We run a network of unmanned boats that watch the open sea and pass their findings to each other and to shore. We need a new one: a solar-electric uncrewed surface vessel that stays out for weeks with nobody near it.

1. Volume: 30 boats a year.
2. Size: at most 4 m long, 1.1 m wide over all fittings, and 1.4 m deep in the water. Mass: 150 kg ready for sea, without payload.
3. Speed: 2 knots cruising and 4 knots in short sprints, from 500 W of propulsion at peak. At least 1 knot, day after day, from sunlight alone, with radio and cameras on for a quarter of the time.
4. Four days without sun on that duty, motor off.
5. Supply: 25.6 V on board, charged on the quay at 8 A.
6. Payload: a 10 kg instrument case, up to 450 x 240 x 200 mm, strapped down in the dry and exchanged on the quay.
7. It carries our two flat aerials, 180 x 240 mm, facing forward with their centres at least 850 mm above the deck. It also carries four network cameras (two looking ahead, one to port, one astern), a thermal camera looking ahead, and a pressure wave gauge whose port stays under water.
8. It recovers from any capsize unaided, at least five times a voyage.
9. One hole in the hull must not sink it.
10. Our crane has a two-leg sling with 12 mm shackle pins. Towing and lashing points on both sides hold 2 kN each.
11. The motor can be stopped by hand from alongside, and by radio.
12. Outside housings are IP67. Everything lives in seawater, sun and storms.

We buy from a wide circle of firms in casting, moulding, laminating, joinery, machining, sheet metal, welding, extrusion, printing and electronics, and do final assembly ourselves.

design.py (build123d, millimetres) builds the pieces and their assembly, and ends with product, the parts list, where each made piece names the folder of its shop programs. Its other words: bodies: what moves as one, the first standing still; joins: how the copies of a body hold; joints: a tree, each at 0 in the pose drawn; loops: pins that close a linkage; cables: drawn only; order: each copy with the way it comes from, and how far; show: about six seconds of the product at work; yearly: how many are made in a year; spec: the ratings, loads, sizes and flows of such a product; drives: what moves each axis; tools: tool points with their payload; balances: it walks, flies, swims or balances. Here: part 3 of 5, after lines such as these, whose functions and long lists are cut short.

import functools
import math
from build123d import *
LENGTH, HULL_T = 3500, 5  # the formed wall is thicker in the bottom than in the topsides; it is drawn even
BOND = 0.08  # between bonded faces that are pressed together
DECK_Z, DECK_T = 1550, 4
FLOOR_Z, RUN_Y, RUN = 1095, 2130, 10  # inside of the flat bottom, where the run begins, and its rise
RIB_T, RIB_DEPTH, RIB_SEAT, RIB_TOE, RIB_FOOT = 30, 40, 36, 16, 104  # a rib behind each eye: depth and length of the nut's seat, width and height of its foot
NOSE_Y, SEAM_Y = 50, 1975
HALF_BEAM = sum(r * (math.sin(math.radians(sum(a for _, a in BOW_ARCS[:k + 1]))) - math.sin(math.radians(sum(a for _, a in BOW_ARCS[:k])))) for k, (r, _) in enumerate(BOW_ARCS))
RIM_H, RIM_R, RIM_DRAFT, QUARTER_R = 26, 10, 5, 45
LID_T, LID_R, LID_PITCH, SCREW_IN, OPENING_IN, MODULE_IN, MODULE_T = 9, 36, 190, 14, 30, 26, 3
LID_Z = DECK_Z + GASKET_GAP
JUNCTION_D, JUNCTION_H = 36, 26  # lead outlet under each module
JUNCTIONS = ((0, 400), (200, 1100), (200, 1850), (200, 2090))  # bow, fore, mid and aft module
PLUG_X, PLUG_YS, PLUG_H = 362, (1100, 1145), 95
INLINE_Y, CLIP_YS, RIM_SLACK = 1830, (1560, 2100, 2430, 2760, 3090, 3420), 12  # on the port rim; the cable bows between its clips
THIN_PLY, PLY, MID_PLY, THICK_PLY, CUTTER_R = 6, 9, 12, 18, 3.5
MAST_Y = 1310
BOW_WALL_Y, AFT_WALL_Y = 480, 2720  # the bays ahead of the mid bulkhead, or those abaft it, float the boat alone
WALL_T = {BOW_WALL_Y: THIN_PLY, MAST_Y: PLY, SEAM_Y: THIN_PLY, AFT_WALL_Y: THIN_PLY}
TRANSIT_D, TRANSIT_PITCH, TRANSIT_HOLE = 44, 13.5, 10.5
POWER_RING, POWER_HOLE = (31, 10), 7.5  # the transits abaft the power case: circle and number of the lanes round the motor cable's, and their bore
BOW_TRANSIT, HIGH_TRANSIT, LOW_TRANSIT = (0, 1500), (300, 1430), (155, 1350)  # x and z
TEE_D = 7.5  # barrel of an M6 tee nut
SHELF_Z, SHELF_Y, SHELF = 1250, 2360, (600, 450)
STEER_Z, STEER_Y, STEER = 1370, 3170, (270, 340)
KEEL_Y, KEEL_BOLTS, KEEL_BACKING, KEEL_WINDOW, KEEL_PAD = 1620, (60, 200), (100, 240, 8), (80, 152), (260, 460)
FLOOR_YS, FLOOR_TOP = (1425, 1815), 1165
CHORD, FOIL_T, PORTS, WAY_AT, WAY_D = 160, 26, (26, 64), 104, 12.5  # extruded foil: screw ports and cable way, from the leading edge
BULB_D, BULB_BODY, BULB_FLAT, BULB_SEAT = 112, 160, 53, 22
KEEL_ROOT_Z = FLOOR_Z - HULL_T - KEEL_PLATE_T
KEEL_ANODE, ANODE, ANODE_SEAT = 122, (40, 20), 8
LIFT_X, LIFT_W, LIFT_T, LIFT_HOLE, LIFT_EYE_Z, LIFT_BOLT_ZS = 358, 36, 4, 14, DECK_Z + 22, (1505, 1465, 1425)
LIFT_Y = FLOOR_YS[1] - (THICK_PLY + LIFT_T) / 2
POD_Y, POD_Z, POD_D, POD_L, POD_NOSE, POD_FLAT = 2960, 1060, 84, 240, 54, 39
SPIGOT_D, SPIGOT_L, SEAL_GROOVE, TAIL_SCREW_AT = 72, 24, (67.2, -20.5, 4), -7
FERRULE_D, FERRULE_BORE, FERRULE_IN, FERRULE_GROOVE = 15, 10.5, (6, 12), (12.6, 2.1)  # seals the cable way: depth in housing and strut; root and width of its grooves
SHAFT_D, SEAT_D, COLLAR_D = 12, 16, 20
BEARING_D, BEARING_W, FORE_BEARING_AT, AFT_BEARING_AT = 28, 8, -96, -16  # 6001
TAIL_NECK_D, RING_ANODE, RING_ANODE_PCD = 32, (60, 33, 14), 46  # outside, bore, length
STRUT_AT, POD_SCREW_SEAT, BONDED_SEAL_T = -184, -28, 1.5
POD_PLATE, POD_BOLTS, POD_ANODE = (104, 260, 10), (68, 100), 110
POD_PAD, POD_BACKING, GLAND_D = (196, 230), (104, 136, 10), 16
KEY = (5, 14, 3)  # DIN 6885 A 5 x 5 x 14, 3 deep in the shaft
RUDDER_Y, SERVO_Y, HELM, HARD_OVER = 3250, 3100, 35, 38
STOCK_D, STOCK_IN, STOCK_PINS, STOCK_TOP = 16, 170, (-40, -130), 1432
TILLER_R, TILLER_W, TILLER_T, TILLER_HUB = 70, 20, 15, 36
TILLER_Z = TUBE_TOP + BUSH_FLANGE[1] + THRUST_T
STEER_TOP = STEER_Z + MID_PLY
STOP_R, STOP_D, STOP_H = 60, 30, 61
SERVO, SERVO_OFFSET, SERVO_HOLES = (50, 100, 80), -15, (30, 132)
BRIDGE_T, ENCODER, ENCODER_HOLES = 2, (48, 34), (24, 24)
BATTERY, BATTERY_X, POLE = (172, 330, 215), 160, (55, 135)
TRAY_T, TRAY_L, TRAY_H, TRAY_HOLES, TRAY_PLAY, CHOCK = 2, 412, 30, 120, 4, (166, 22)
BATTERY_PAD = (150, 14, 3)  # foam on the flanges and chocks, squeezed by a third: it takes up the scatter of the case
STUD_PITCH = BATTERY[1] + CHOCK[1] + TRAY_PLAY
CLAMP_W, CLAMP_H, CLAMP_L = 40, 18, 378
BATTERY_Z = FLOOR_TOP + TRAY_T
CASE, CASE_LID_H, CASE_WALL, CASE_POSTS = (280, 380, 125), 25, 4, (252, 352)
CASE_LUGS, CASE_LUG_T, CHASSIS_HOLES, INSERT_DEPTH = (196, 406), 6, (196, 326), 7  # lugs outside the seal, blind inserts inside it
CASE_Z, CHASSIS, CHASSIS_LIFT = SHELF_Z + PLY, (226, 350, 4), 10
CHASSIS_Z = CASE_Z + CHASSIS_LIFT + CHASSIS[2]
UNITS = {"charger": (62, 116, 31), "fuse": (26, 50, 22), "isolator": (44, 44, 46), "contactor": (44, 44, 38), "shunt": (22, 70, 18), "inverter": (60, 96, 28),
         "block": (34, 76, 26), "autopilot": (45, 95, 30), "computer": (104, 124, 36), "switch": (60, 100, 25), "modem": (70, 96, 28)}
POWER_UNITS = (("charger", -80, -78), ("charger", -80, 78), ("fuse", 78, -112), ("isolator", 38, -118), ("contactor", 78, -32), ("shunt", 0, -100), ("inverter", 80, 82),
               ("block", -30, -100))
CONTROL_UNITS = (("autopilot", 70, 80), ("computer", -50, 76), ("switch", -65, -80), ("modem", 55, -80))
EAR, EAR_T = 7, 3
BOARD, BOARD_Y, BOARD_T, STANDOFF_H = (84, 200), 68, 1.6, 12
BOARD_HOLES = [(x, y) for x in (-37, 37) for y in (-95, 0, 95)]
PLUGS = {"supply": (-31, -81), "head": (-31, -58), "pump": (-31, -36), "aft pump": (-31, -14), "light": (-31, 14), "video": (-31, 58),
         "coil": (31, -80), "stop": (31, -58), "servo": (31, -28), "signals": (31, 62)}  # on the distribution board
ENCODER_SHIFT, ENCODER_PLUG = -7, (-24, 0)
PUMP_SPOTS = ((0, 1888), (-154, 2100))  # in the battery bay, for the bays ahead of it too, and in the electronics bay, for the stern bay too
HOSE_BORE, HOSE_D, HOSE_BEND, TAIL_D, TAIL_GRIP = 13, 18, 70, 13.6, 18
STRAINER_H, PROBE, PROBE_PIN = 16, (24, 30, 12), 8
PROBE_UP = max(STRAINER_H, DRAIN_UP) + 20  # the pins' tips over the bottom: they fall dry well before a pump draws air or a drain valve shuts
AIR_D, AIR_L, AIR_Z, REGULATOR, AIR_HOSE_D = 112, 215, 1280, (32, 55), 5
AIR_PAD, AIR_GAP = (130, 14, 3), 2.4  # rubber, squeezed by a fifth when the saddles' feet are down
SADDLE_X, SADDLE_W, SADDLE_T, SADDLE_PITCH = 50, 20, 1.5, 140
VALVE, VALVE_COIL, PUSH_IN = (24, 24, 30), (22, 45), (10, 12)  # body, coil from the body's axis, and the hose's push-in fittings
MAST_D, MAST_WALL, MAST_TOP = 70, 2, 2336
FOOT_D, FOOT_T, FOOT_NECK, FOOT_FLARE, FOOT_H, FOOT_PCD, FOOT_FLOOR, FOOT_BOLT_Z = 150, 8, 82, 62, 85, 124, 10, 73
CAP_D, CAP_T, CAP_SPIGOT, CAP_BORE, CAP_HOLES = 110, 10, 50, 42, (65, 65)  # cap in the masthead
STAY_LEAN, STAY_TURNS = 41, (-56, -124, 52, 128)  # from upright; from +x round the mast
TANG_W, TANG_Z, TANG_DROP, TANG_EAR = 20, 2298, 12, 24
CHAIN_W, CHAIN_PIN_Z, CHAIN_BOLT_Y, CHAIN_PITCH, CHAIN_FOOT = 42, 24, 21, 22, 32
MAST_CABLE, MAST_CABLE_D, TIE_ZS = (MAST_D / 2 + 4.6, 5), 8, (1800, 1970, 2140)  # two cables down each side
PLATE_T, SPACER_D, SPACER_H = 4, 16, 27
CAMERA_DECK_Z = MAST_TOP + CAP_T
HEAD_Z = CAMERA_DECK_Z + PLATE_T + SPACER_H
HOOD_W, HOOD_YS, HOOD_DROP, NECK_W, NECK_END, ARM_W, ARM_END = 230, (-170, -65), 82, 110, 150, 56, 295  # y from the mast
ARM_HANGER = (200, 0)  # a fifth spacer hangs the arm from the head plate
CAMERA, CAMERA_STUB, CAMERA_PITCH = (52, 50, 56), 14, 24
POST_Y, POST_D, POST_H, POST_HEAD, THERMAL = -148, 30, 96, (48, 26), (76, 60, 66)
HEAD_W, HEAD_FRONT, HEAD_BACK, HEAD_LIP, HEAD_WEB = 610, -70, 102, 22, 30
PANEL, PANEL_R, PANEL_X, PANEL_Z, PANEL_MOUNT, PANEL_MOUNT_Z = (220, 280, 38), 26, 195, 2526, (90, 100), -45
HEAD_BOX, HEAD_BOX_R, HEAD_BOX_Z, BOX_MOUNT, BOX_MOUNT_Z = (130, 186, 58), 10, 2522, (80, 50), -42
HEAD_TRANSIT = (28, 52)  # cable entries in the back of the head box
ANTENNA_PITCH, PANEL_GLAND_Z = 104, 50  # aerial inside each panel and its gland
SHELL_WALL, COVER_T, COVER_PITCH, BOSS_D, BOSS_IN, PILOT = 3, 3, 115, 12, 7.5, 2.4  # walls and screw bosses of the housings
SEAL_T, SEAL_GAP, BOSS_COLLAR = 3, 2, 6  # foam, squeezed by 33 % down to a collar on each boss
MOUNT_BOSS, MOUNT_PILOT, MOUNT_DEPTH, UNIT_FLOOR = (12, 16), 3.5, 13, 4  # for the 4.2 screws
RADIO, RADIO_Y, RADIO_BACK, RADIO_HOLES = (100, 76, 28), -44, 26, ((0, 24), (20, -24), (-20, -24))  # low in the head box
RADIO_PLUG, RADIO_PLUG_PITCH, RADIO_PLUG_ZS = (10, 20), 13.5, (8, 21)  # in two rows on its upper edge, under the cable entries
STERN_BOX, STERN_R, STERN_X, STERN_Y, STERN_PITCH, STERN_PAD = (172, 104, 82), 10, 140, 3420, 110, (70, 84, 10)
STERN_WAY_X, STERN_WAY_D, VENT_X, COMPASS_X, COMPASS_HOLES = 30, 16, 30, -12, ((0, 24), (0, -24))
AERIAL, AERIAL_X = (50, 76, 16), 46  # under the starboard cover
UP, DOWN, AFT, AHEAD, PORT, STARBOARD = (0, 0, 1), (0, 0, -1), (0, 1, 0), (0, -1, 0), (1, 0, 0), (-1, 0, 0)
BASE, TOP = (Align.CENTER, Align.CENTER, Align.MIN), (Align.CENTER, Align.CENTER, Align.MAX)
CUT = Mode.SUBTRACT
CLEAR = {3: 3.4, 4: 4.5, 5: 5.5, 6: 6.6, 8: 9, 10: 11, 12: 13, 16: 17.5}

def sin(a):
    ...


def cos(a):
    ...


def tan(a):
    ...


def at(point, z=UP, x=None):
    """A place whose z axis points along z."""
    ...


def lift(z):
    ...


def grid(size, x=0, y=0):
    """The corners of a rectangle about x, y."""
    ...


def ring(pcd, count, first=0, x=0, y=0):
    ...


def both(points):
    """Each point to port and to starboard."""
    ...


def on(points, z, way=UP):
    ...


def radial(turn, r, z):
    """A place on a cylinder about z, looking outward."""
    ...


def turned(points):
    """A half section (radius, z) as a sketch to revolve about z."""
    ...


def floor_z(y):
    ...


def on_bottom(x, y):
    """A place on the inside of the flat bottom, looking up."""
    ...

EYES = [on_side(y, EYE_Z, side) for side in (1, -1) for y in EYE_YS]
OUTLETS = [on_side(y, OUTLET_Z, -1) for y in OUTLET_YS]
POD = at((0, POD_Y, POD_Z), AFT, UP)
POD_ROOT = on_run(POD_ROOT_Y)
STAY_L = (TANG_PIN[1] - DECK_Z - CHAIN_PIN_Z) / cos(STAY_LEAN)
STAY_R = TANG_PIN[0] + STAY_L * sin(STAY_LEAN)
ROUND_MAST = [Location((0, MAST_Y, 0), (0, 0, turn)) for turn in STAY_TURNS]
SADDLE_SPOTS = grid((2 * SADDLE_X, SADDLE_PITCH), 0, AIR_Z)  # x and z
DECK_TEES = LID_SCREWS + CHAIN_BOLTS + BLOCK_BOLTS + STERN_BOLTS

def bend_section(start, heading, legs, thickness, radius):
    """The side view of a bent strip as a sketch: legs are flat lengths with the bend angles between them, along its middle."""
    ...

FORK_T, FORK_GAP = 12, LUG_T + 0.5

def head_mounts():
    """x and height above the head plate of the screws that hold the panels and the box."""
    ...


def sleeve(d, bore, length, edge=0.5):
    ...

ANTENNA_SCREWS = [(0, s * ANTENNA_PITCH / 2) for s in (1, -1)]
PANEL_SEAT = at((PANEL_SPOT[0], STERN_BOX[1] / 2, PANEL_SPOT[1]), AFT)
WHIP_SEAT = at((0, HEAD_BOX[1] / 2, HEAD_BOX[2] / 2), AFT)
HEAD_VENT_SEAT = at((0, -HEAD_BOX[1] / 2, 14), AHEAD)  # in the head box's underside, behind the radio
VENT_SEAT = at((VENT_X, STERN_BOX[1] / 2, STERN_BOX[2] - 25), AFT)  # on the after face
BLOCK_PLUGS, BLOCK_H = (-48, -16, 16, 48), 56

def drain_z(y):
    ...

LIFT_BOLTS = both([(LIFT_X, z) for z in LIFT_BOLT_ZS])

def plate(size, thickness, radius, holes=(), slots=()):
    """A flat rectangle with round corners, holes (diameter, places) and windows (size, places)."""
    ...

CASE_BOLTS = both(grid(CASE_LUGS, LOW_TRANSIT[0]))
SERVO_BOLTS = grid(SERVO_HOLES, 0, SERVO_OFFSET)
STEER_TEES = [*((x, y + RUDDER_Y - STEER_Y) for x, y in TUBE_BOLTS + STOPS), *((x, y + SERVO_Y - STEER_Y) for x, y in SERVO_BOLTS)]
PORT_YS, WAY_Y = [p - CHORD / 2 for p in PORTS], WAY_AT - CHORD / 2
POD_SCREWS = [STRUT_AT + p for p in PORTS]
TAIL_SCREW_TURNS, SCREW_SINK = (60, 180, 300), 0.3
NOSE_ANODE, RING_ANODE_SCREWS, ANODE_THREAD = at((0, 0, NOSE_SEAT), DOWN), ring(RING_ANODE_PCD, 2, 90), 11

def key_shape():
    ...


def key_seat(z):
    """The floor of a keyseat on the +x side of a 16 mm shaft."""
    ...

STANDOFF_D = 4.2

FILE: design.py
def make_encoder_board():
    """The Hall chip lies at the origin."""
    with BuildPart() as board:
        with BuildSketch():
            with Locations((ENCODER_SHIFT, 0)):
                Rectangle(*ENCODER)
            with Locations(*grid(ENCODER_HOLES)):
                Circle(3.2 / 2, mode=CUT)
        extrude(amount=BOARD_T)
    return board.part


SERVO_ABOVE = 20


def make_servo_case():
    """Its flange lies on z = 0, its shaft on the z axis."""
    with BuildPart() as case:
        with BuildSketch(Plane.XY.offset(SERVO_ABOVE - SERVO[2])):
            with Locations((0, SERVO_OFFSET)):
                RectangleRounded(*SERVO[:2], 6)
        extrude(amount=SERVO[2])
        with BuildSketch():
            with Locations((0, SERVO_OFFSET)):
                RectangleRounded(SERVO[0], SERVO_HOLES[1] + 18, 6)
        extrude(amount=4)
        with Locations(*SERVO_BOLTS):
            Hole(CLEAR[6] / 2)
        with Locations(lift(SERVO_ABOVE)):
            Hole(STOCK_D / 2 + 0.03, 30)
    return case.part


def make_servo_shaft():
    with BuildPart() as shaft:
        with Locations(lift(SERVO_ABOVE - 30)):
            Cylinder(STOCK_D / 2, TILLER_Z + TILLER_T + 2 - STEER_TOP - SERVO_ABOVE + 30, align=BASE)
        extrude(key_seat(TILLER_Z + TILLER_T / 2 - STEER_TOP) * key_shape(), KEY[0], mode=CUT)
    return shaft.part


BALL_D, BALL_W, ROD_END_L = 12.7, 9, 30


def make_rod_end():
    """Its shank points to +y."""
    with BuildPart() as end:
        Cylinder(10, 6.75)
        with Locations(at((0, 8, 0), AFT)):
            Cone(3.3, 5, 6, align=BASE)
        with Locations(at((0, 14, 0), AFT)):
            Cylinder(5, ROD_END_L - 14, align=BASE)
        with Locations(at((0, ROD_END_L, 0), AFT)):
            Hole(6 / 2, 14)
        Sphere(BALL_D / 2 + 0.04, mode=CUT)
    return end.part


def make_rod_ball():
    with BuildPart() as ball:
        Sphere(BALL_D / 2)
        Box(BALL_D + 1, BALL_D + 1, BALL_W, mode=Mode.INTERSECT)
        Hole(6.05 / 2)
    return ball.part


# ================================================================ Batteries and electronics
STUDS = [(0, s * STUD_PITCH / 2) for s in (1, -1)]
TRAY_W = BATTERY[0] + TRAY_PLAY + 2 * TRAY_T
TRAY_SCREWS = grid((TRAY_HOLES, FLOOR_YS[1] - FLOOR_YS[0]))


def channel(width, height, length, holes):
    """A strip with both long edges bent up."""
    legs = (height - 2 * TRAY_T, 90, width - 4 * TRAY_T, 90, height - 2 * TRAY_T)
    with BuildPart() as part:
        extrude(Plane.XZ * bend_section((TRAY_T / 2 - width / 2, height), -90, legs, TRAY_T, TRAY_T), length / 2, both=True)
        for d, places in holes:
            with Locations(*places):
                Hole(d / 2)
    return part.part


TRAY_HOLE_LIST, CLAMP_HOLE_LIST = [(CLEAR[6], STUDS), (CLEAR[4], TRAY_SCREWS)], [(CLEAR[6], STUDS)]


def make_battery_tray():
    return channel(TRAY_W, TRAY_H, TRAY_L, TRAY_HOLE_LIST)


def make_battery_clamp():
    return channel(CLAMP_W, CLAMP_H, CLAMP_L, CLAMP_HOLE_LIST)


def make_battery_chock():
    return plate(CHOCK, THICK_PLY, 3, [(CLEAR[6], [(0, 0)])])


def make_battery_pad():
    with BuildPart() as pad:
        Box(*BATTERY_PAD, align=BASE)
    return pad.part


POLE_H = 14


def make_battery():
    with BuildPart() as battery:
        Box(*BATTERY, align=BASE)
        fillet(battery.edges(), 6)
        with Locations(*on(both([POLE]), BATTERY[2])):
            Cylinder(12, POLE_H, align=BASE)
    return battery.part


def make_case():
    w, l, h = CASE
    with BuildPart() as case:
        with BuildSketch():
            RectangleRounded(w, l, 12)
        extrude(amount=h)
        with BuildSketch(Plane.XY.offset(CASE_WALL)):
            RectangleRounded(w - 2 * CASE_WALL, l - 2 * CASE_WALL, 8)
            with Locations(*grid(CASE_POSTS)):
                Rectangle(22, 22, mode=CUT)
        extrude(amount=h, mode=CUT)
        with Locations(*on(grid(CHASSIS_HOLES), CHASSIS_LIFT)):
            Cylinder(8, CHASSIS_LIFT, align=TOP)
            Hole(4 / 2, INSERT_DEPTH)
        with Locations(*grid(CASE_LUGS)):
            Box(28, CASE_LUGS[1] - l + 2, CASE_LUG_T, align=BASE)
            Hole(CLEAR[6] / 2, CASE_LUG_T + 1)
        with Locations(*on(grid(CASE_POSTS), h)):
            Hole(4 / 2, 14)
        with Locations(at((0, 0, LOW_TRANSIT[1] - CASE_Z), AFT)):
            Hole(TRANSIT_D / 2)
    return case.part


def make_case_lid():
    w, l, _ = CASE
    with BuildPart() as lid:
        with BuildSketch():
            RectangleRounded(w, l, 12)
        extrude(amount=CASE_LID_H)
        with BuildSketch():
            RectangleRounded(w - 2 * CASE_WALL, l - 2 * CASE_WALL, 8)
            with Locations(*grid(CASE_POSTS)):
                Rectangle(22, 22, mode=CUT)
        extrude(amount=CASE_LID_H - 3, mode=CUT)
        with Locations(*grid(CASE_POSTS)):
            Hole(CLEAR[4] / 2)
    return lid.part


def unit_screws(units):
    return [(x, y + s * (UNITS[kind][1] / 2 + EAR)) for kind, x, y in units for s in (1, -1)]


BOARD_SCREWS = [(x, y + BOARD_Y) for x, y in BOARD_HOLES]


def make_power_chassis():
    return plate(CHASSIS, CHASSIS[2], 8, [(CLEAR[4], grid(CHASSIS_HOLES)), (4, unit_screws(POWER_UNITS)), (STANDOFF_D, BOARD_SCREWS)])


def make_control_chassis():
    return plate(CHASSIS, CHASSIS[2], 8, [(CLEAR[4], grid(CHASSIS_HOLES)), (4, unit_screws(CONTROL_UNITS))])


def make_distribution_board():
    with BuildPart() as board:
        Box(*BOARD, BOARD_T, align=BASE)
        with Locations(*BOARD_HOLES):
            Hole(3.2 / 2)
    return board.part


def make_unit(kind):
    """A cased unit with two ears; its terminals are on top."""
    w, l, h = UNITS[kind]
    with BuildPart() as unit:
        with BuildSketch():
            Circle(w / 2) if w == l else RectangleRounded(w, l, 4)
        extrude(amount=h)
        chamfer(unit.edges().group_by(Axis.Z)[-1], 1.5)
        with BuildSketch():
            SlotCenterToCenter(l + 2 * EAR, 14, rotation=90)
        extrude(amount=EAR_T)
        with Locations(*unit_screws([(kind, 0, 0)])):
            Hole(CLEAR[4] / 2)
    return unit.part


LANES, POWER_LANES = [(0, 0), *ring(2 * TRANSIT_PITCH, 6)], [(0, 0), *ring(*POWER_RING)]


def transit(lanes, bore):
    """Its flange lies on z = 0. The membranes that grip one cable each and close the empty lanes are left out"""
    with BuildPart() as grommet:
        revolve(turned([(0, -12), (TRANSIT_D / 2 - 1, -12), (TRANSIT_D / 2 + 0.4, -10), (TRANSIT_D / 2 + 0.4, 0), (26, 0), (26, 3), (24, 4), (0, 4)]), Axis.Z)
        Hole(TRANSIT_HOLE / 2)
        with Locations(*lanes[1:]):
            Hole(bore / 2)
    return grommet.part


def make_transit():
    return transit(LANES, TRANSIT_HOLE)


def make_power_transit():
    return transit(POWER_LANES, POWER_HOLE)


PUMP_H, PUMP_OUTLET = 96, (-50, 0, 26)


def make_bilge_pump():
    with BuildPart() as pump:
        revolve(turned([(0, 0), (32, 0), (32, STRAINER_H), (28, 20), (28, 44), (24, 48), (24, PUMP_H - 4), (20, PUMP_H), (0, PUMP_H)]), Axis.Z)
        with Locations(at(PUMP_OUTLET, PORT)):
            Cylinder(TAIL_D / 2, 30, align=BASE)
            Hole(5, 22)
    return pump.part


OUTLET_L = 42


def make_skin_fitting():
    with BuildPart() as fitting:
        revolve(turned([(5, 4), (15, 4), (18, 0), (10, 0), (10, -22), (TAIL_D / 2, -22), (TAIL_D / 2, -OUTLET_L), (5, -OUTLET_L)]), Axis.Z)
    return fitting.part


PUMPS = [on_bottom(x, y) * lift(bed) for (x, y), bed in zip(PUMP_SPOTS, (0.15, 0.35))]  # bedded on the curved bottom

HOSE_ENDS = [[pump * at(Vector(PUMP_OUTLET) + (TAIL_GRIP, 0, 0), STARBOARD, UP), outlet * at((0, 0, TAIL_GRIP - OUTLET_L), DOWN)] for pump, outlet in zip(PUMPS, OUTLETS)]  # looking into the hose


def hose(ends, runs):
    """From a pump to its skin fitting, straight for so far from each."""
    bends = [(end * lift(run)).position for end, run in zip(ends, runs)]
    with BuildPart() as part:
        with BuildLine():
            FilletPolyline(ends[0].position, *bends, ends[1].position, radius=HOSE_BEND)
        with BuildSketch(Plane(ends[0])):
            Circle(HOSE_D / 2)
            Circle(HOSE_BORE / 2, mode=CUT)
        sweep()
    return part.part


def make_bilge_hose():
    return hose(HOSE_ENDS[0], (158, 196))


def make_aft_bilge_hose():
    return hose(HOSE_ENDS[1], (100, 105))


def make_hose_clip():
    with BuildPart() as clip:
        add(sleeve(HOSE_D + 1, HOSE_D - 0.4, 9, 0))
        with Locations(at((HOSE_D / 2 + 3.5, 0, 4.5), AFT)):
            Cylinder(3.5, 18)
    return clip.part


def make_leak_probe():
    with BuildPart() as probe:
        Box(*PROBE, align=BASE)
        with Locations(*[at((x, -PROBE[1] / 2, PROBE[2] / 2), AHEAD) for x in (-6, 6)]):
            Cylinder(1.5, PROBE_PIN, align=BASE)
    return probe.part


ANTENNA_BACK, COMPASS = 22, (50, 70, 40)


def make_patch_antenna():
    """It hangs behind the panel's cover, whose inside is at z = 0."""
    with BuildPart() as antenna:
        with BuildSketch(Plane.XY.offset(-16)):
            RectangleRounded(180, 240, 12)
        extrude(amount=6)
        with Locations(*ANTENNA_SCREWS):
            Cylinder(5, 10, align=TOP)
            Hole(3 / 2, 8)
        with Locations((0, PANEL_GLAND_Z, -ANTENNA_BACK)):
            Cylinder(7, 6, align=BASE)
    return antenna.part


def boxed_unit(size, screws):
    """A cased unit with sunk holes for its screws."""
    with BuildPart() as unit:
        Box(*size, align=BASE)
        fillet(unit.edges().filter_by(Axis.Z), 6)
        with Locations(*on(screws, size[2])):
            CounterBoreHole(CLEAR[4] / 2, 5, size[2] - UNIT_FLOOR)
    return unit.part


def radio_socket(column, row):
    return at((column * RADIO_PLUG_PITCH, RADIO[1] / 2, RADIO_PLUG_ZS[row]), AFT)


def make_head_radio():
    """The leads' plugs are drawn in one with it"""
    with BuildPart() as radio:
        add(boxed_unit(RADIO, RADIO_HOLES))
        with Locations(*[radio_socket(column, row) * lift(-2) for column in range(-3, 4) for row in (0, 1) if column or not row]):
            Cylinder(RADIO_PLUG[0] / 2, RADIO_PLUG[1] + 2, align=BASE)
    return radio.part


def make_compass():
    return boxed_unit(COMPASS, COMPASS_HOLES)


def make_anode():
    with BuildPart() as anode:
        Cone(ANODE[0] / 2, ANODE[0] / 2 - 4, ANODE[1], align=BASE)
        with Locations(lift(ANODE[1])):
            CounterBoreHole(CLEAR[6] / 2, 13 / 2, ANODE[1] - ANODE_SEAT)
    return anode.part


def make_ring_anode():
    with BuildPart() as anode:
        add(sleeve(*RING_ANODE, 0))
        fillet(anode.edges().group_by(Axis.Z)[-1].sort_by(SortBy.RADIUS)[-1], 2)
        with Locations(*on(RING_ANODE_SCREWS, RING_ANODE[2])):
            CounterBoreHole(CLEAR[4] / 2, 8 / 2, RING_ANODE[2] - ANODE_SEAT)
    return anode.part


def make_air_cylinder():
    """Its regulator and filling nipple are drawn in one with it"""
    with BuildPart() as cylinder:
        Cylinder(AIR_D / 2, AIR_L, align=BASE)
        fillet(cylinder.edges().filter_by(GeomType.CIRCLE), 38)
        with Locations(lift(AIR_L)):
            Cylinder(REGULATOR[0] / 2, REGULATOR[1], align=BASE)
        with Locations(radial(0, 0, AIR_L + REGULATOR[1] / 2)):
            Cylinder(4, REGULATOR[0], align=BASE)
        with Locations(lift(AIR_L + REGULATOR[1])):
            Hole(10 / 2, 10)
    return cylinder.part


def make_cylinder_pad():
    with BuildPart() as pad:
        Box(*AIR_PAD, align=BASE)
    return pad.part


def make_cylinder_saddle():
    """Its feet lie on z = 0."""
    with BuildPart() as saddle:
        add(plate((SADDLE_W, SADDLE_PITCH + SADDLE_W), SADDLE_T, 4, [(CLEAR[6], ring(SADDLE_PITCH, 2, 90))]))
        for d, mode in ((AIR_D + 2 * SADDLE_T, Mode.ADD), (AIR_D, CUT)):
            with BuildSketch(Plane.YZ):
                SlotCenterToCenter(AIR_D + 2 * AIR_GAP, d, rotation=90)
            extrude(amount=SADDLE_W / 2, both=True, mode=mode)
        split(bisect_by=Plane.XY)
    return saddle.part


def make_float_valve():
    """Its inlet screws into the regulator, and its coil stands along x. Plunger and passage are left out"""
    with BuildPart() as valve:
        Box(*VALVE, align=BASE)
        Cylinder(10 / 2, 8, align=TOP)
        Cylinder(PUSH_IN[0] / 2, VALVE[2] + PUSH_IN[1], align=BASE)
        with Locations(radial(0, 0, VALVE[2] / 2)):
            Cylinder(VALVE_COIL[0] / 2, VALVE_COIL[1], align=BASE)
    return valve.part


def make_vent():
    with BuildPart() as vent:
        revolve(turned([(0, 7), (7, 7), (8.5, 5), (8.5, 0), (6, 0), (6, -10), (3, -10), (3, 3), (0, 3)]), Axis.Z)
    return vent.part


# ================================================================ Standard parts
HEADS = {"ISO4762": {4: (7, 4, 3), 5: (8.5, 5, 4), 6: (10, 6, 5), 8: (13, 8, 6), 10: (16, 10, 8)},  # diameter, height, key
         "ISO7380": {3: (5.7, 1.65, 2), 4: (7.6, 2.2, 2.5), 5: (9.5, 2.75, 3), 6: (10.5, 3.3, 4)},
         "ISO10642": {4: (8.96, 2.48, 2.5), 8: (17.92, 4.96, 5), 10: (22.4, 6.2, 6)}}
NUTS = {5: (8, 4.7, 6.2), 6: (10, 5.2, 7), 8: (13, 6.8, 9.2), 10: (16, 8.4, 11.4), 16: (24, 14.8, 19)}  # across flats, hexagon, with the nylon ring


@functools.cache
def make_screw(standard, d, length):
    across, height, key = HEADS[standard][d]
    r, top = across / 2, 0 if standard == "ISO10642" else height
    head = {"ISO4762": [(d / 2, 0), (r, 0), (r, height - 0.1 * d), (r - 0.1 * d, height)],
            "ISO7380": [(d / 2, 0), (r, 0), (r, 0.15 * height), (0.78 * r, 0.66 * height), (0.45 * r, height)],
            "ISO10642": [(d / 2, -height), (r, 0)]}[standard]
    with BuildPart() as screw:
        revolve(turned([(0, -length), (0.4 * d, -length), (d / 2, 0.1 * d - length), *head, (0, top)]), Axis.Z)
        with BuildSketch(Plane.XY.offset(top)):
            RegularPolygon(key / 2, 6, major_radius=False)
        extrude(amount=-0.55 * height, mode=CUT)
    return screw.part


@functools.cache
def make_tapping_screw(d, length, across):
    with BuildPart() as screw:
        revolve(turned([(0, -length), (0.1 * d, -length), (d / 2, 0.8 * d - length), (d / 2, 0), (across / 2, 0), (across / 2, 0.48 * d), (0.33 * across, 0.83 * d), (0, 0.83 * d)]), Axis.Z)
        with Locations(lift(0.83 * d)):
            for turn in (0, 90):
                Box(d, 0.2 * d, 0.4 * d, rotation=(0, 0, turn), align=TOP, mode=CUT)
    return screw.part


@functools.cache
def make_nut(d, flats, hexagon, height=0):
    with BuildPart() as nut:
        with BuildSketch():
            RegularPolygon(flats / 2, 6, major_radius=False)
        extrude(amount=hexagon)
        if height:
            with Locations(lift(hexagon)):
                Cone(0.47 * flats, 0.4 * flats, height - hexagon, align=BASE)
        Hole(d / 2)
    return nut.part


@functools.cache
def make_washer(bore, outside, thickness):
    return sleeve(outside, bore, thickness, 0)


@functools.cache
def make_pin(d, length, way=BASE):
    with BuildPart() as pin:
        Cylinder(d / 2, length, align=way)
        chamfer(pin.edges().filter_by(GeomType.CIRCLE), min(0.1 * d, 0.07 * length))
    return pin.part


def make_tee_nut():
    """The wood lies above z = 0."""
    with BuildPart() as nut:
        revolve(turned([(3, -1.5), (9.5, -1.5), (9.5, 0), (TEE_D / 2, 0), (TEE_D / 2, 8), (3, 8)]), Axis.Z)
    return nut.part


def make_key():
    with BuildPart() as key:
        extrude(key_shape(), KEY[0])
    return key.part


def make_inner_ring():
    return sleeve(17.1, SHAFT_D, BEARING_W, 0)


def make_outer_ring():
    return sleeve(BEARING_D, 17.2, BEARING_W, 0.3)


def make_lip_seal(bore, outside, width):
    """The lip is drawn as it is free, a little under the shaft."""
    with BuildPart() as seal:
        revolve(turned([(bore / 2 - 0.3, 0.7 * width), (bore / 2 + 0.8, 0), (outside / 2, 0), (outside / 2, width), (outside / 2 - 1.4, width), (outside / 2 - 1.4, 1.4), (bore / 2 + 1.8, 1.4),
                        (bore / 2 + 1.2, 0.85 * width), (bore / 2 + 0.2, 0.85 * width)]), Axis.Z)
    return seal.part


def make_o_ring(bore, cord):
    with BuildPart() as o_ring:
        Torus((bore + cord) / 2, cord / 2)
    return o_ring.part


def make_circlip(root, outside):
    with BuildPart() as clip:
        add(sleeve(outside, root, 1, 0))
        Box(outside, 2, 1, align=(Align.MIN, Align.CENTER, Align.MIN), mode=CUT)
    return clip.part


def make_gland(d, flats, dome, height, thread=8, bore=None):
    with BuildPart() as gland:
        revolve(turned([(0, -thread), (d / 2, -thread), (d / 2, 5.5), (dome / 2, 5.5), (dome / 2, height - 5), (d / 2, height), (0, height)]), Axis.Z)
        with BuildSketch():
            RegularPolygon(flats / 2, 6, major_radius=False)
        extrude(amount=3.5)
        Hole((bore or d - 5.5) / 2)
    return gland.part


# ================================================================ Places of the copies
FLIP = Location((0, 0, 0), (180, 0, 0))
MAST = Location((0, MAST_Y, 0))
KEEL = Location((0, KEEL_Y, 0))
STOCK, SERVO_SEAT = Location((0, RUDDER_Y, 0)), Location((0, SERVO_Y, 0))
PANELS = [at((side * PANEL_X, MAST_Y + HEAD_BACK, PANEL_Z), AHEAD, PORT) for side in (1, -1)]
HEAD_CASE = at((0, MAST_Y + HEAD_BACK, HEAD_BOX_Z), AHEAD, PORT)
STOP_BOX, COMPASS_BOX = Location((STERN_X, STERN_Y, DECK_Z + STERN_PAD[2])), Location((-STERN_X, STERN_Y, DECK_Z))
POWER_CASE, CONTROL_CASE = CASES = [Location((side * LOW_TRANSIT[0], SHELF_Y, 0)) for side in (1, -1)]
BATTERIES = [Location((side * BATTERY_X, KEEL_Y, 0)) for side in (1, -1)]
BATTERY_PADS = [battery * radial(turn, (size + TRAY_PLAY) / 2, BATTERY_Z + THICK_PLY - BATTERY_PAD[1] / 2) * Location((0, 0, 0), (180, 0, 90))
                for battery in BATTERIES for turn, size in zip((0, 90, 180, 270), BATTERY[:2] * 2)]
STAYS = [place * Location((STAY_R, 0, DECK_Z + CHAIN_PIN_Z), (0, -STAY_LEAN, 0)) for place in ROUND_MAST]
TANGS = [place * Location((MAST_D / 2, 0, TANG_Z)) for place in ROUND_MAST]
RUBBER_T, RUBBER_GAP, EYE_WASHER_T, RIB_WASHER_T = 2, 1.7, 3, 3
BACKING_Z = FLOOR_Z + THICK_PLY
BACKING_TOP = BACKING_Z + KEEL_BACKING[2]
POD_BACKING_TOP = HULL_T + THICK_PLY + POD_BACKING[2]
BRIDGE_Z = STEER_TOP + STOP_H
ENCODER_Z = BRIDGE_Z + BRIDGE_T - 8
BALL_Z = TILLER_Z + TILLER_T + 1.6 + BALL_W / 2
ROD_L = RUDDER_Y - SERVO_Y - 2 * ROD_END_L + 24
BOARD_Z = CHASSIS_Z - CHASSIS[2] + STANDOFF_H
CLAMP_Z = BATTERY_Z + BATTERY[2]
THERMAL_Z = CAMERA_DECK_Z + PLATE_T + POST_H
RADIO_SEAT = HEAD_CASE * Location((0, RADIO_Y, RADIO_BACK))
FLOAT_SEAT = at((PANEL_X, MAST_Y + HEAD_BACK + PLATE_T, PANEL_Z + PANEL_MOUNT_Z), AFT, PORT)
KEY_SWITCH, CHARGING_SOCKET = STOP_BOX * PANEL_SEAT, COMPASS_BOX * PANEL_SEAT
AERIAL_SEAT = COMPASS_BOX * Location((AERIAL_X, 0, STERN_BOX[2] + SEAL_GAP))
FERRULE = POD * at((POD_FLAT - FERRULE_IN[0], 0, STRUT_AT + WAY_AT), PORT)
COMPASS_SEAT = COMPASS_BOX * Location((COMPASS_X, 0, MOUNT_BOSS[1]))


def across(y):
    """For a flat piece drawn in x and z, whose after face lies at y."""
    return at((0, y, 0), AHEAD, PORT)


def on_wall(x, y, z, side=-1):
    """A place on the fore (-1) or after (1) face of the bulkhead at y, with its own y up."""
    return at((x, y + side * WALL_T[y] / 2, z), (0, side, 0), (-side, 0, 0))


def case_entry(case, side):
    return case * at((0, side * CASE[1] / 2, LOW_TRANSIT[1]), (0, side, 0), PORT)


def on_rim(y):
    return at((HALF_BEAM - 6 * tan(RIM_DRAFT), y, DECK_Z - RIM_H + 6), (cos(RIM_DRAFT), 0, sin(RIM_DRAFT)), (sin(RIM_DRAFT), 0, -cos(RIM_DRAFT))) * lift(BOND)


def within(frames, points, z, way=UP):
    return [frame * place for frame in frames for place in on(points, z, way)]


def units(case, listed, kind):
    return [case * Location((x, y, CHASSIS_Z)) for name, x, y in listed if name == kind]


def inner(places, depth):
    """The same places on the other side of a wall, looking the other way."""
    return [place * lift(-depth) * FLIP for place in places]


def raised(places, z):
    return [place * lift(z) for place in places]


WALL_TRANSITS = [on_wall(x, y, z) for y, spots in ((BOW_WALL_Y, [BOW_TRANSIT]), (MAST_Y, both([HIGH_TRANSIT])), (SEAM_Y, both([HIGH_TRANSIT])), (AFT_WALL_Y, both([LOW_TRANSIT])[1:]))
                 for x, z in spots]
CASE_TRANSITS = [case_entry(POWER_CASE, -1), case_entry(CONTROL_CASE, -1), case_entry(CONTROL_CASE, 1)]
POWER_TRANSITS = [on_wall(LOW_TRANSIT[0], AFT_WALL_Y, LOW_TRANSIT[1]), case_entry(POWER_CASE, 1)]
HEAD_TRANSITS = within([HEAD_CASE], both([HEAD_TRANSIT]), 0, DOWN)
FORE_TEES, AFT_TEES = [p for p in DECK_TEES if p[1] < SEAM_Y], [p for p in DECK_TEES if p[1] > SEAM_Y]
STEER_NUTS = [(x, y + STEER_Y) for x, y in STEER_TEES]
SHELF_NUTS = [(x, y + SHELF_Y) for x, y in CASE_BOLTS]
EYE_NUTS = inner(EYES, HULL_T + RIB_DEPTH)
DRAINS = [on_wall(0, y, drain_z(y), side) for y, side in ((BOW_WALL_Y, -1), (MAST_Y, -1), (AFT_WALL_Y, 1))]
STRAP_BOLTS = [at((x, LIFT_Y - LIFT_T / 2, z), AHEAD, PORT) for x, z in LIFT_BOLTS]
BULB_SCREWS = within([KEEL], [(0, y) for y in PORT_YS], BULB_SEAT, DOWN)
MOUNT_SCREWS = [at((x, MAST_Y + HEAD_BACK + PLATE_T, HEAD_Z + z), AFT) for x, z in head_mounts()]  # the first four hold the float too
TAIL_SCREWS = [POD * radial(turn, POD_D / 2 - SCREW_SINK, TAIL_SCREW_AT) for turn in TAIL_SCREW_TURNS]
ANODES = [KEEL * at((0, KEEL_ANODE, KEEL_ROOT_Z), DOWN), POD_ROOT * at((0, POD_ANODE, -POD_PLATE[2]), DOWN), POD * NOSE_ANODE]
TILLERS = [STOCK * lift(TILLER_Z), SERVO_SEAT * lift(TILLER_Z)]
BALLS = on([(TILLER_R, RUDDER_Y), (TILLER_R, SERVO_Y)], BALL_Z)
PROBES = [on_wall(x, y, floor_z(y) + PROBE_UP + PROBE_PIN + PROBE[1] / 2, side) for x, y, side in ((-60, MAST_Y, -1), (-90, SEAM_Y, -1), (-60, SEAM_Y, 1), (-150, AFT_WALL_Y, 1))]
AIR_SEAT = on_wall(0, MAST_Y, AIR_Z)
AIR_CYLINDER = AIR_SEAT * at((AIR_L / 2, 0, AIR_GAP + AIR_D / 2), STARBOARD, AFT)
FLOAT_VALVE = AIR_CYLINDER * lift(AIR_L + REGULATOR[1])
SADDLE_BOLTS = [on_wall(x, MAST_Y, z) * lift(SADDLE_T) for x, z in SADDLE_SPOTS]
VENTS = [box * VENT_SEAT for box in (STOP_BOX, COMPASS_BOX)]
PANEL_GLANDS = within(PANELS, [(0, PANEL_GLAND_Z)], 0, DOWN)
WHIP, HEAD_VENT = HEAD_CASE * WHIP_SEAT, HEAD_CASE * HEAD_VENT_SEAT
STOP_BUTTON = STOP_BOX * lift(STERN_BOX[2] + SEAL_GAP + COVER_T)
MAST_BOLT = MAST * radial(-90, FOOT_NECK / 2, DECK_Z + FOOT_BOLT_Z)
STAY_PINS = [place * pin for place in STAYS for pin in (at((0, FORK_T / 2, 0), AFT), at((FORK_T / 2, 0, STAY_L), PORT))]
COVER_TOP = SEAL_GAP + COVER_T
STRUT_SCREWS = [POD * at((POD_SCREW_SEAT, 0, z), STARBOARD) for z in POD_SCREWS]
HEAD_SPACERS = [*grid(CAP_HOLES), ARM_HANGER]


# ================================================================ Cable runs
def spot(place, x=0, y=0, z=0):
    return (place * Location((x, y, z))).position


def cable(d, finish, *points):
    """A run along these points, with its corners rounded as far as the legs allow, to eight diameters."""
    points = [Vector(p) for p in points]
    legs = [b - a for a, b in zip(points, points[1:])]
    halves = [0, *(tan(a.get_angle(b) / 2) for a, b in zip(legs, legs[1:])), 0]
    fits = [leg.length / max(a + b, 1e-6) for leg, a, b in zip(legs, halves, halves[1:])]
    reach = [0, *(min(8 * d, a, b) * half for a, b, half in zip(fits, fits[1:], halves[1:])), 0]
    through = []
    for start, end, leg, a, b in zip(points, points[1:], legs, reach, reach[1:]):
        way = leg.normalized()
        for point in (start + way * a, end - way * b):
            if not through or (point - Vector(*through[-1][1])).length > 1.5:
                through.append(["hull", [round(c, 1) for c in point], [round(c, 3) for c in way]])
    through[-1][1] = [round(c, 1) for c in points[-1]]
    return {"d": d, "finish": finish, "through": through}


def lane(x, y, z, k, before=45, after=45, lanes=LANES):
    """Aft through lane k of the transit at x, y, z."""
    return [(x + lanes[k][0], y + dy, z + lanes[k][1]) for dy in (-before, after)]


def past_mast(side, k):
    return lane(side * HIGH_TRANSIT[0], MAST_Y, HIGH_TRANSIT[1], k)


def into_case(side, k):
    """Through the mid bulkhead and the case's fore wall."""
    return [*lane(side * HIGH_TRANSIT[0], SEAM_Y, HIGH_TRANSIT[1], k, 45, 35), *lane(side * LOW_TRANSIT[0], SHELF_Y - CASE[1] / 2, LOW_TRANSIT[1], k, 30, 34)]


AFT_LANES = {1: POWER_LANES, -1: LANES}


def out_of_case(side, k, after=45, before=34):
    return lane(side * LOW_TRANSIT[0], SHELF_Y + CASE[1] / 2, LOW_TRANSIT[1], k, before, after, AFT_LANES[side])


def astern(side, k, before=34):
    """Through the case's after wall and the aft bulkhead."""
    return [out_of_case(side, k, before=before)[0], lane(side * LOW_TRANSIT[0], AFT_WALL_Y, LOW_TRANSIT[1], k, lanes=AFT_LANES[side])[1]]


def terminal(kind, x=0, y=0, which=0):
    case, listed = (POWER_CASE, POWER_UNITS) if any(u[0] == kind for u in POWER_UNITS) else (CONTROL_CASE, CONTROL_UNITS)
    return spot(units(case, listed, kind)[which], x, y, UNITS[kind][2])


def branch(k, side):
    """Way k of the fuse block: its inlet (1) or outlet (-1)."""
    return terminal("block", side * 10, (k - 2) * 14)


COMPASS_LANES = ring(10, 5)  # in the way under the compass box


def stern_way(box, x, y, z):
    """From the height z in the stern bay up into a stern box."""
    floor = spot(box, STERN_WAY_X + x, y, SHELL_WALL)
    return [(floor.X, floor.Y, z), floor]


def plug(name, y=0):
    return spot(POWER_CASE, PLUGS[name][0], PLUGS[name][1] + BOARD_Y + y, BOARD_Z + BOARD_T + (7 if name == "signals" else 12))


def down(point, k=0, lanes=LANES):
    """From the height of lane k down on a terminal."""
    return [(point.X, point.Y, LOW_TRANSIT[1] + lanes[k][1]), point]


def leaving(point, k):
    """Up from a terminal in the power case, to the height of lane k in its after wall."""
    return down(point, k, POWER_LANES)[::-1]


def probe_lead(k, rise):
    """Up from leak probe k."""
    return [spot(PROBES[k], 0, PROBE[1] / 2 + y, PROBE[2] / 2) for y in (0, rise)]


def along_rim(clips):
    """From clip to clip, with a bow of slack between each two."""
    return [spot(on_rim(a + (b - a) * k / 6), -RIM_SLACK * sin(30 * k) ** 2, z=6) for a, b in zip(clips, clips[1:]) for k in range(6)] + [spot(on_rim(clips[-1]), z=6)]


def jumper(d, finish, a, b, z=LOW_TRANSIT[1] + 24):
    return cable(d, finish, a, (a.X, a.Y, z), (b.X, b.Y, z), b)


def pole(side, sign, y=0):
    return spot(BATTERIES[side < 0], sign * POLE[0], POLE[1] + y, CLAMP_Z + POLE_H)


def outlet_lead(index, x):
    """Down from under a solar module."""
    top = (DECK_Z if index == 0 else LID_Z + LID_T) - JUNCTION_H
    return [(JUNCTIONS[index][0] + x, JUNCTIONS[index][1], z) for z in (top, BOW_TRANSIT[1])]


def under_deck(x, y, top):
    """Down from a deck fitting, and inboard of the topsides."""
    return [(x, y, top), (x, y, 1495), (math.copysign(HIGH_TRANSIT[0], x) * 0.95, y + 20, 1470)]


RADIO_LANES = {1: {5: (1, 0), 6: (2, 0), 1: (3, 0), 3: (1, 1), 0: (2, 1), 2: (3, 1)},  # column and row of the plug for each lane
               -1: {6: (-1, 0), 5: (-2, 0), 4: (-3, 0), 1: (-1, 1), 0: (-2, 1), 3: (-3, 1)}}


def radio_plug(column, row, out=0):
    return spot(RADIO_SEAT * radio_socket(column, row), z=RADIO_PLUG[1] + out)


def head_lane(side, k):
    """Up from a plug on the radio, and aft out of the head box."""
    x, z = side * HEAD_TRANSIT[0] + LANES[k][0], HEAD_BOX_Z + HEAD_TRANSIT[1] + LANES[k][1]
    start = radio_plug(*RADIO_LANES[side][k])
    return [start, (x, start.Y, z), (x, MAST_Y + HEAD_BACK - 9, z), (x, MAST_Y + NECK_END + 20 + LANES[k][1], z)]


def down_mast(side, k, y, plug_y):
    """From the head box down the side of the mast, over the deck and into a deck plug from above."""
    hug = MAST_CABLE[0]
    port = [(84, 175, 2390), (84, 85 + y, 2305), (hug, y, 2210), (hug, y, 1740), (48, y, 1635), (54, y, 1596), (92, y, 1568), (190, y - 30, 1570)]
    return [*head_lane(side, k), *((side * x, MAST_Y + dy, z) for x, dy, z in port), (side * (PLUG_X - 62), plug_y + 25, 1682), (side * PLUG_X, plug_y, 1696), (side * PLUG_X, plug_y, DECK_Z + PLUG_H)]


def at_head(*points):
    return [(x, MAST_Y + y, z) for x, y, z in points]


RED, BLACK, GREY = "red rubber", "black rubber", "grey rubber"
CAMERA_Z = CAMERA_DECK_Z - CAMERA_STUB - CAMERA[2] / 2
BLOCK_TOP = DECK_Z + BLOCK_H
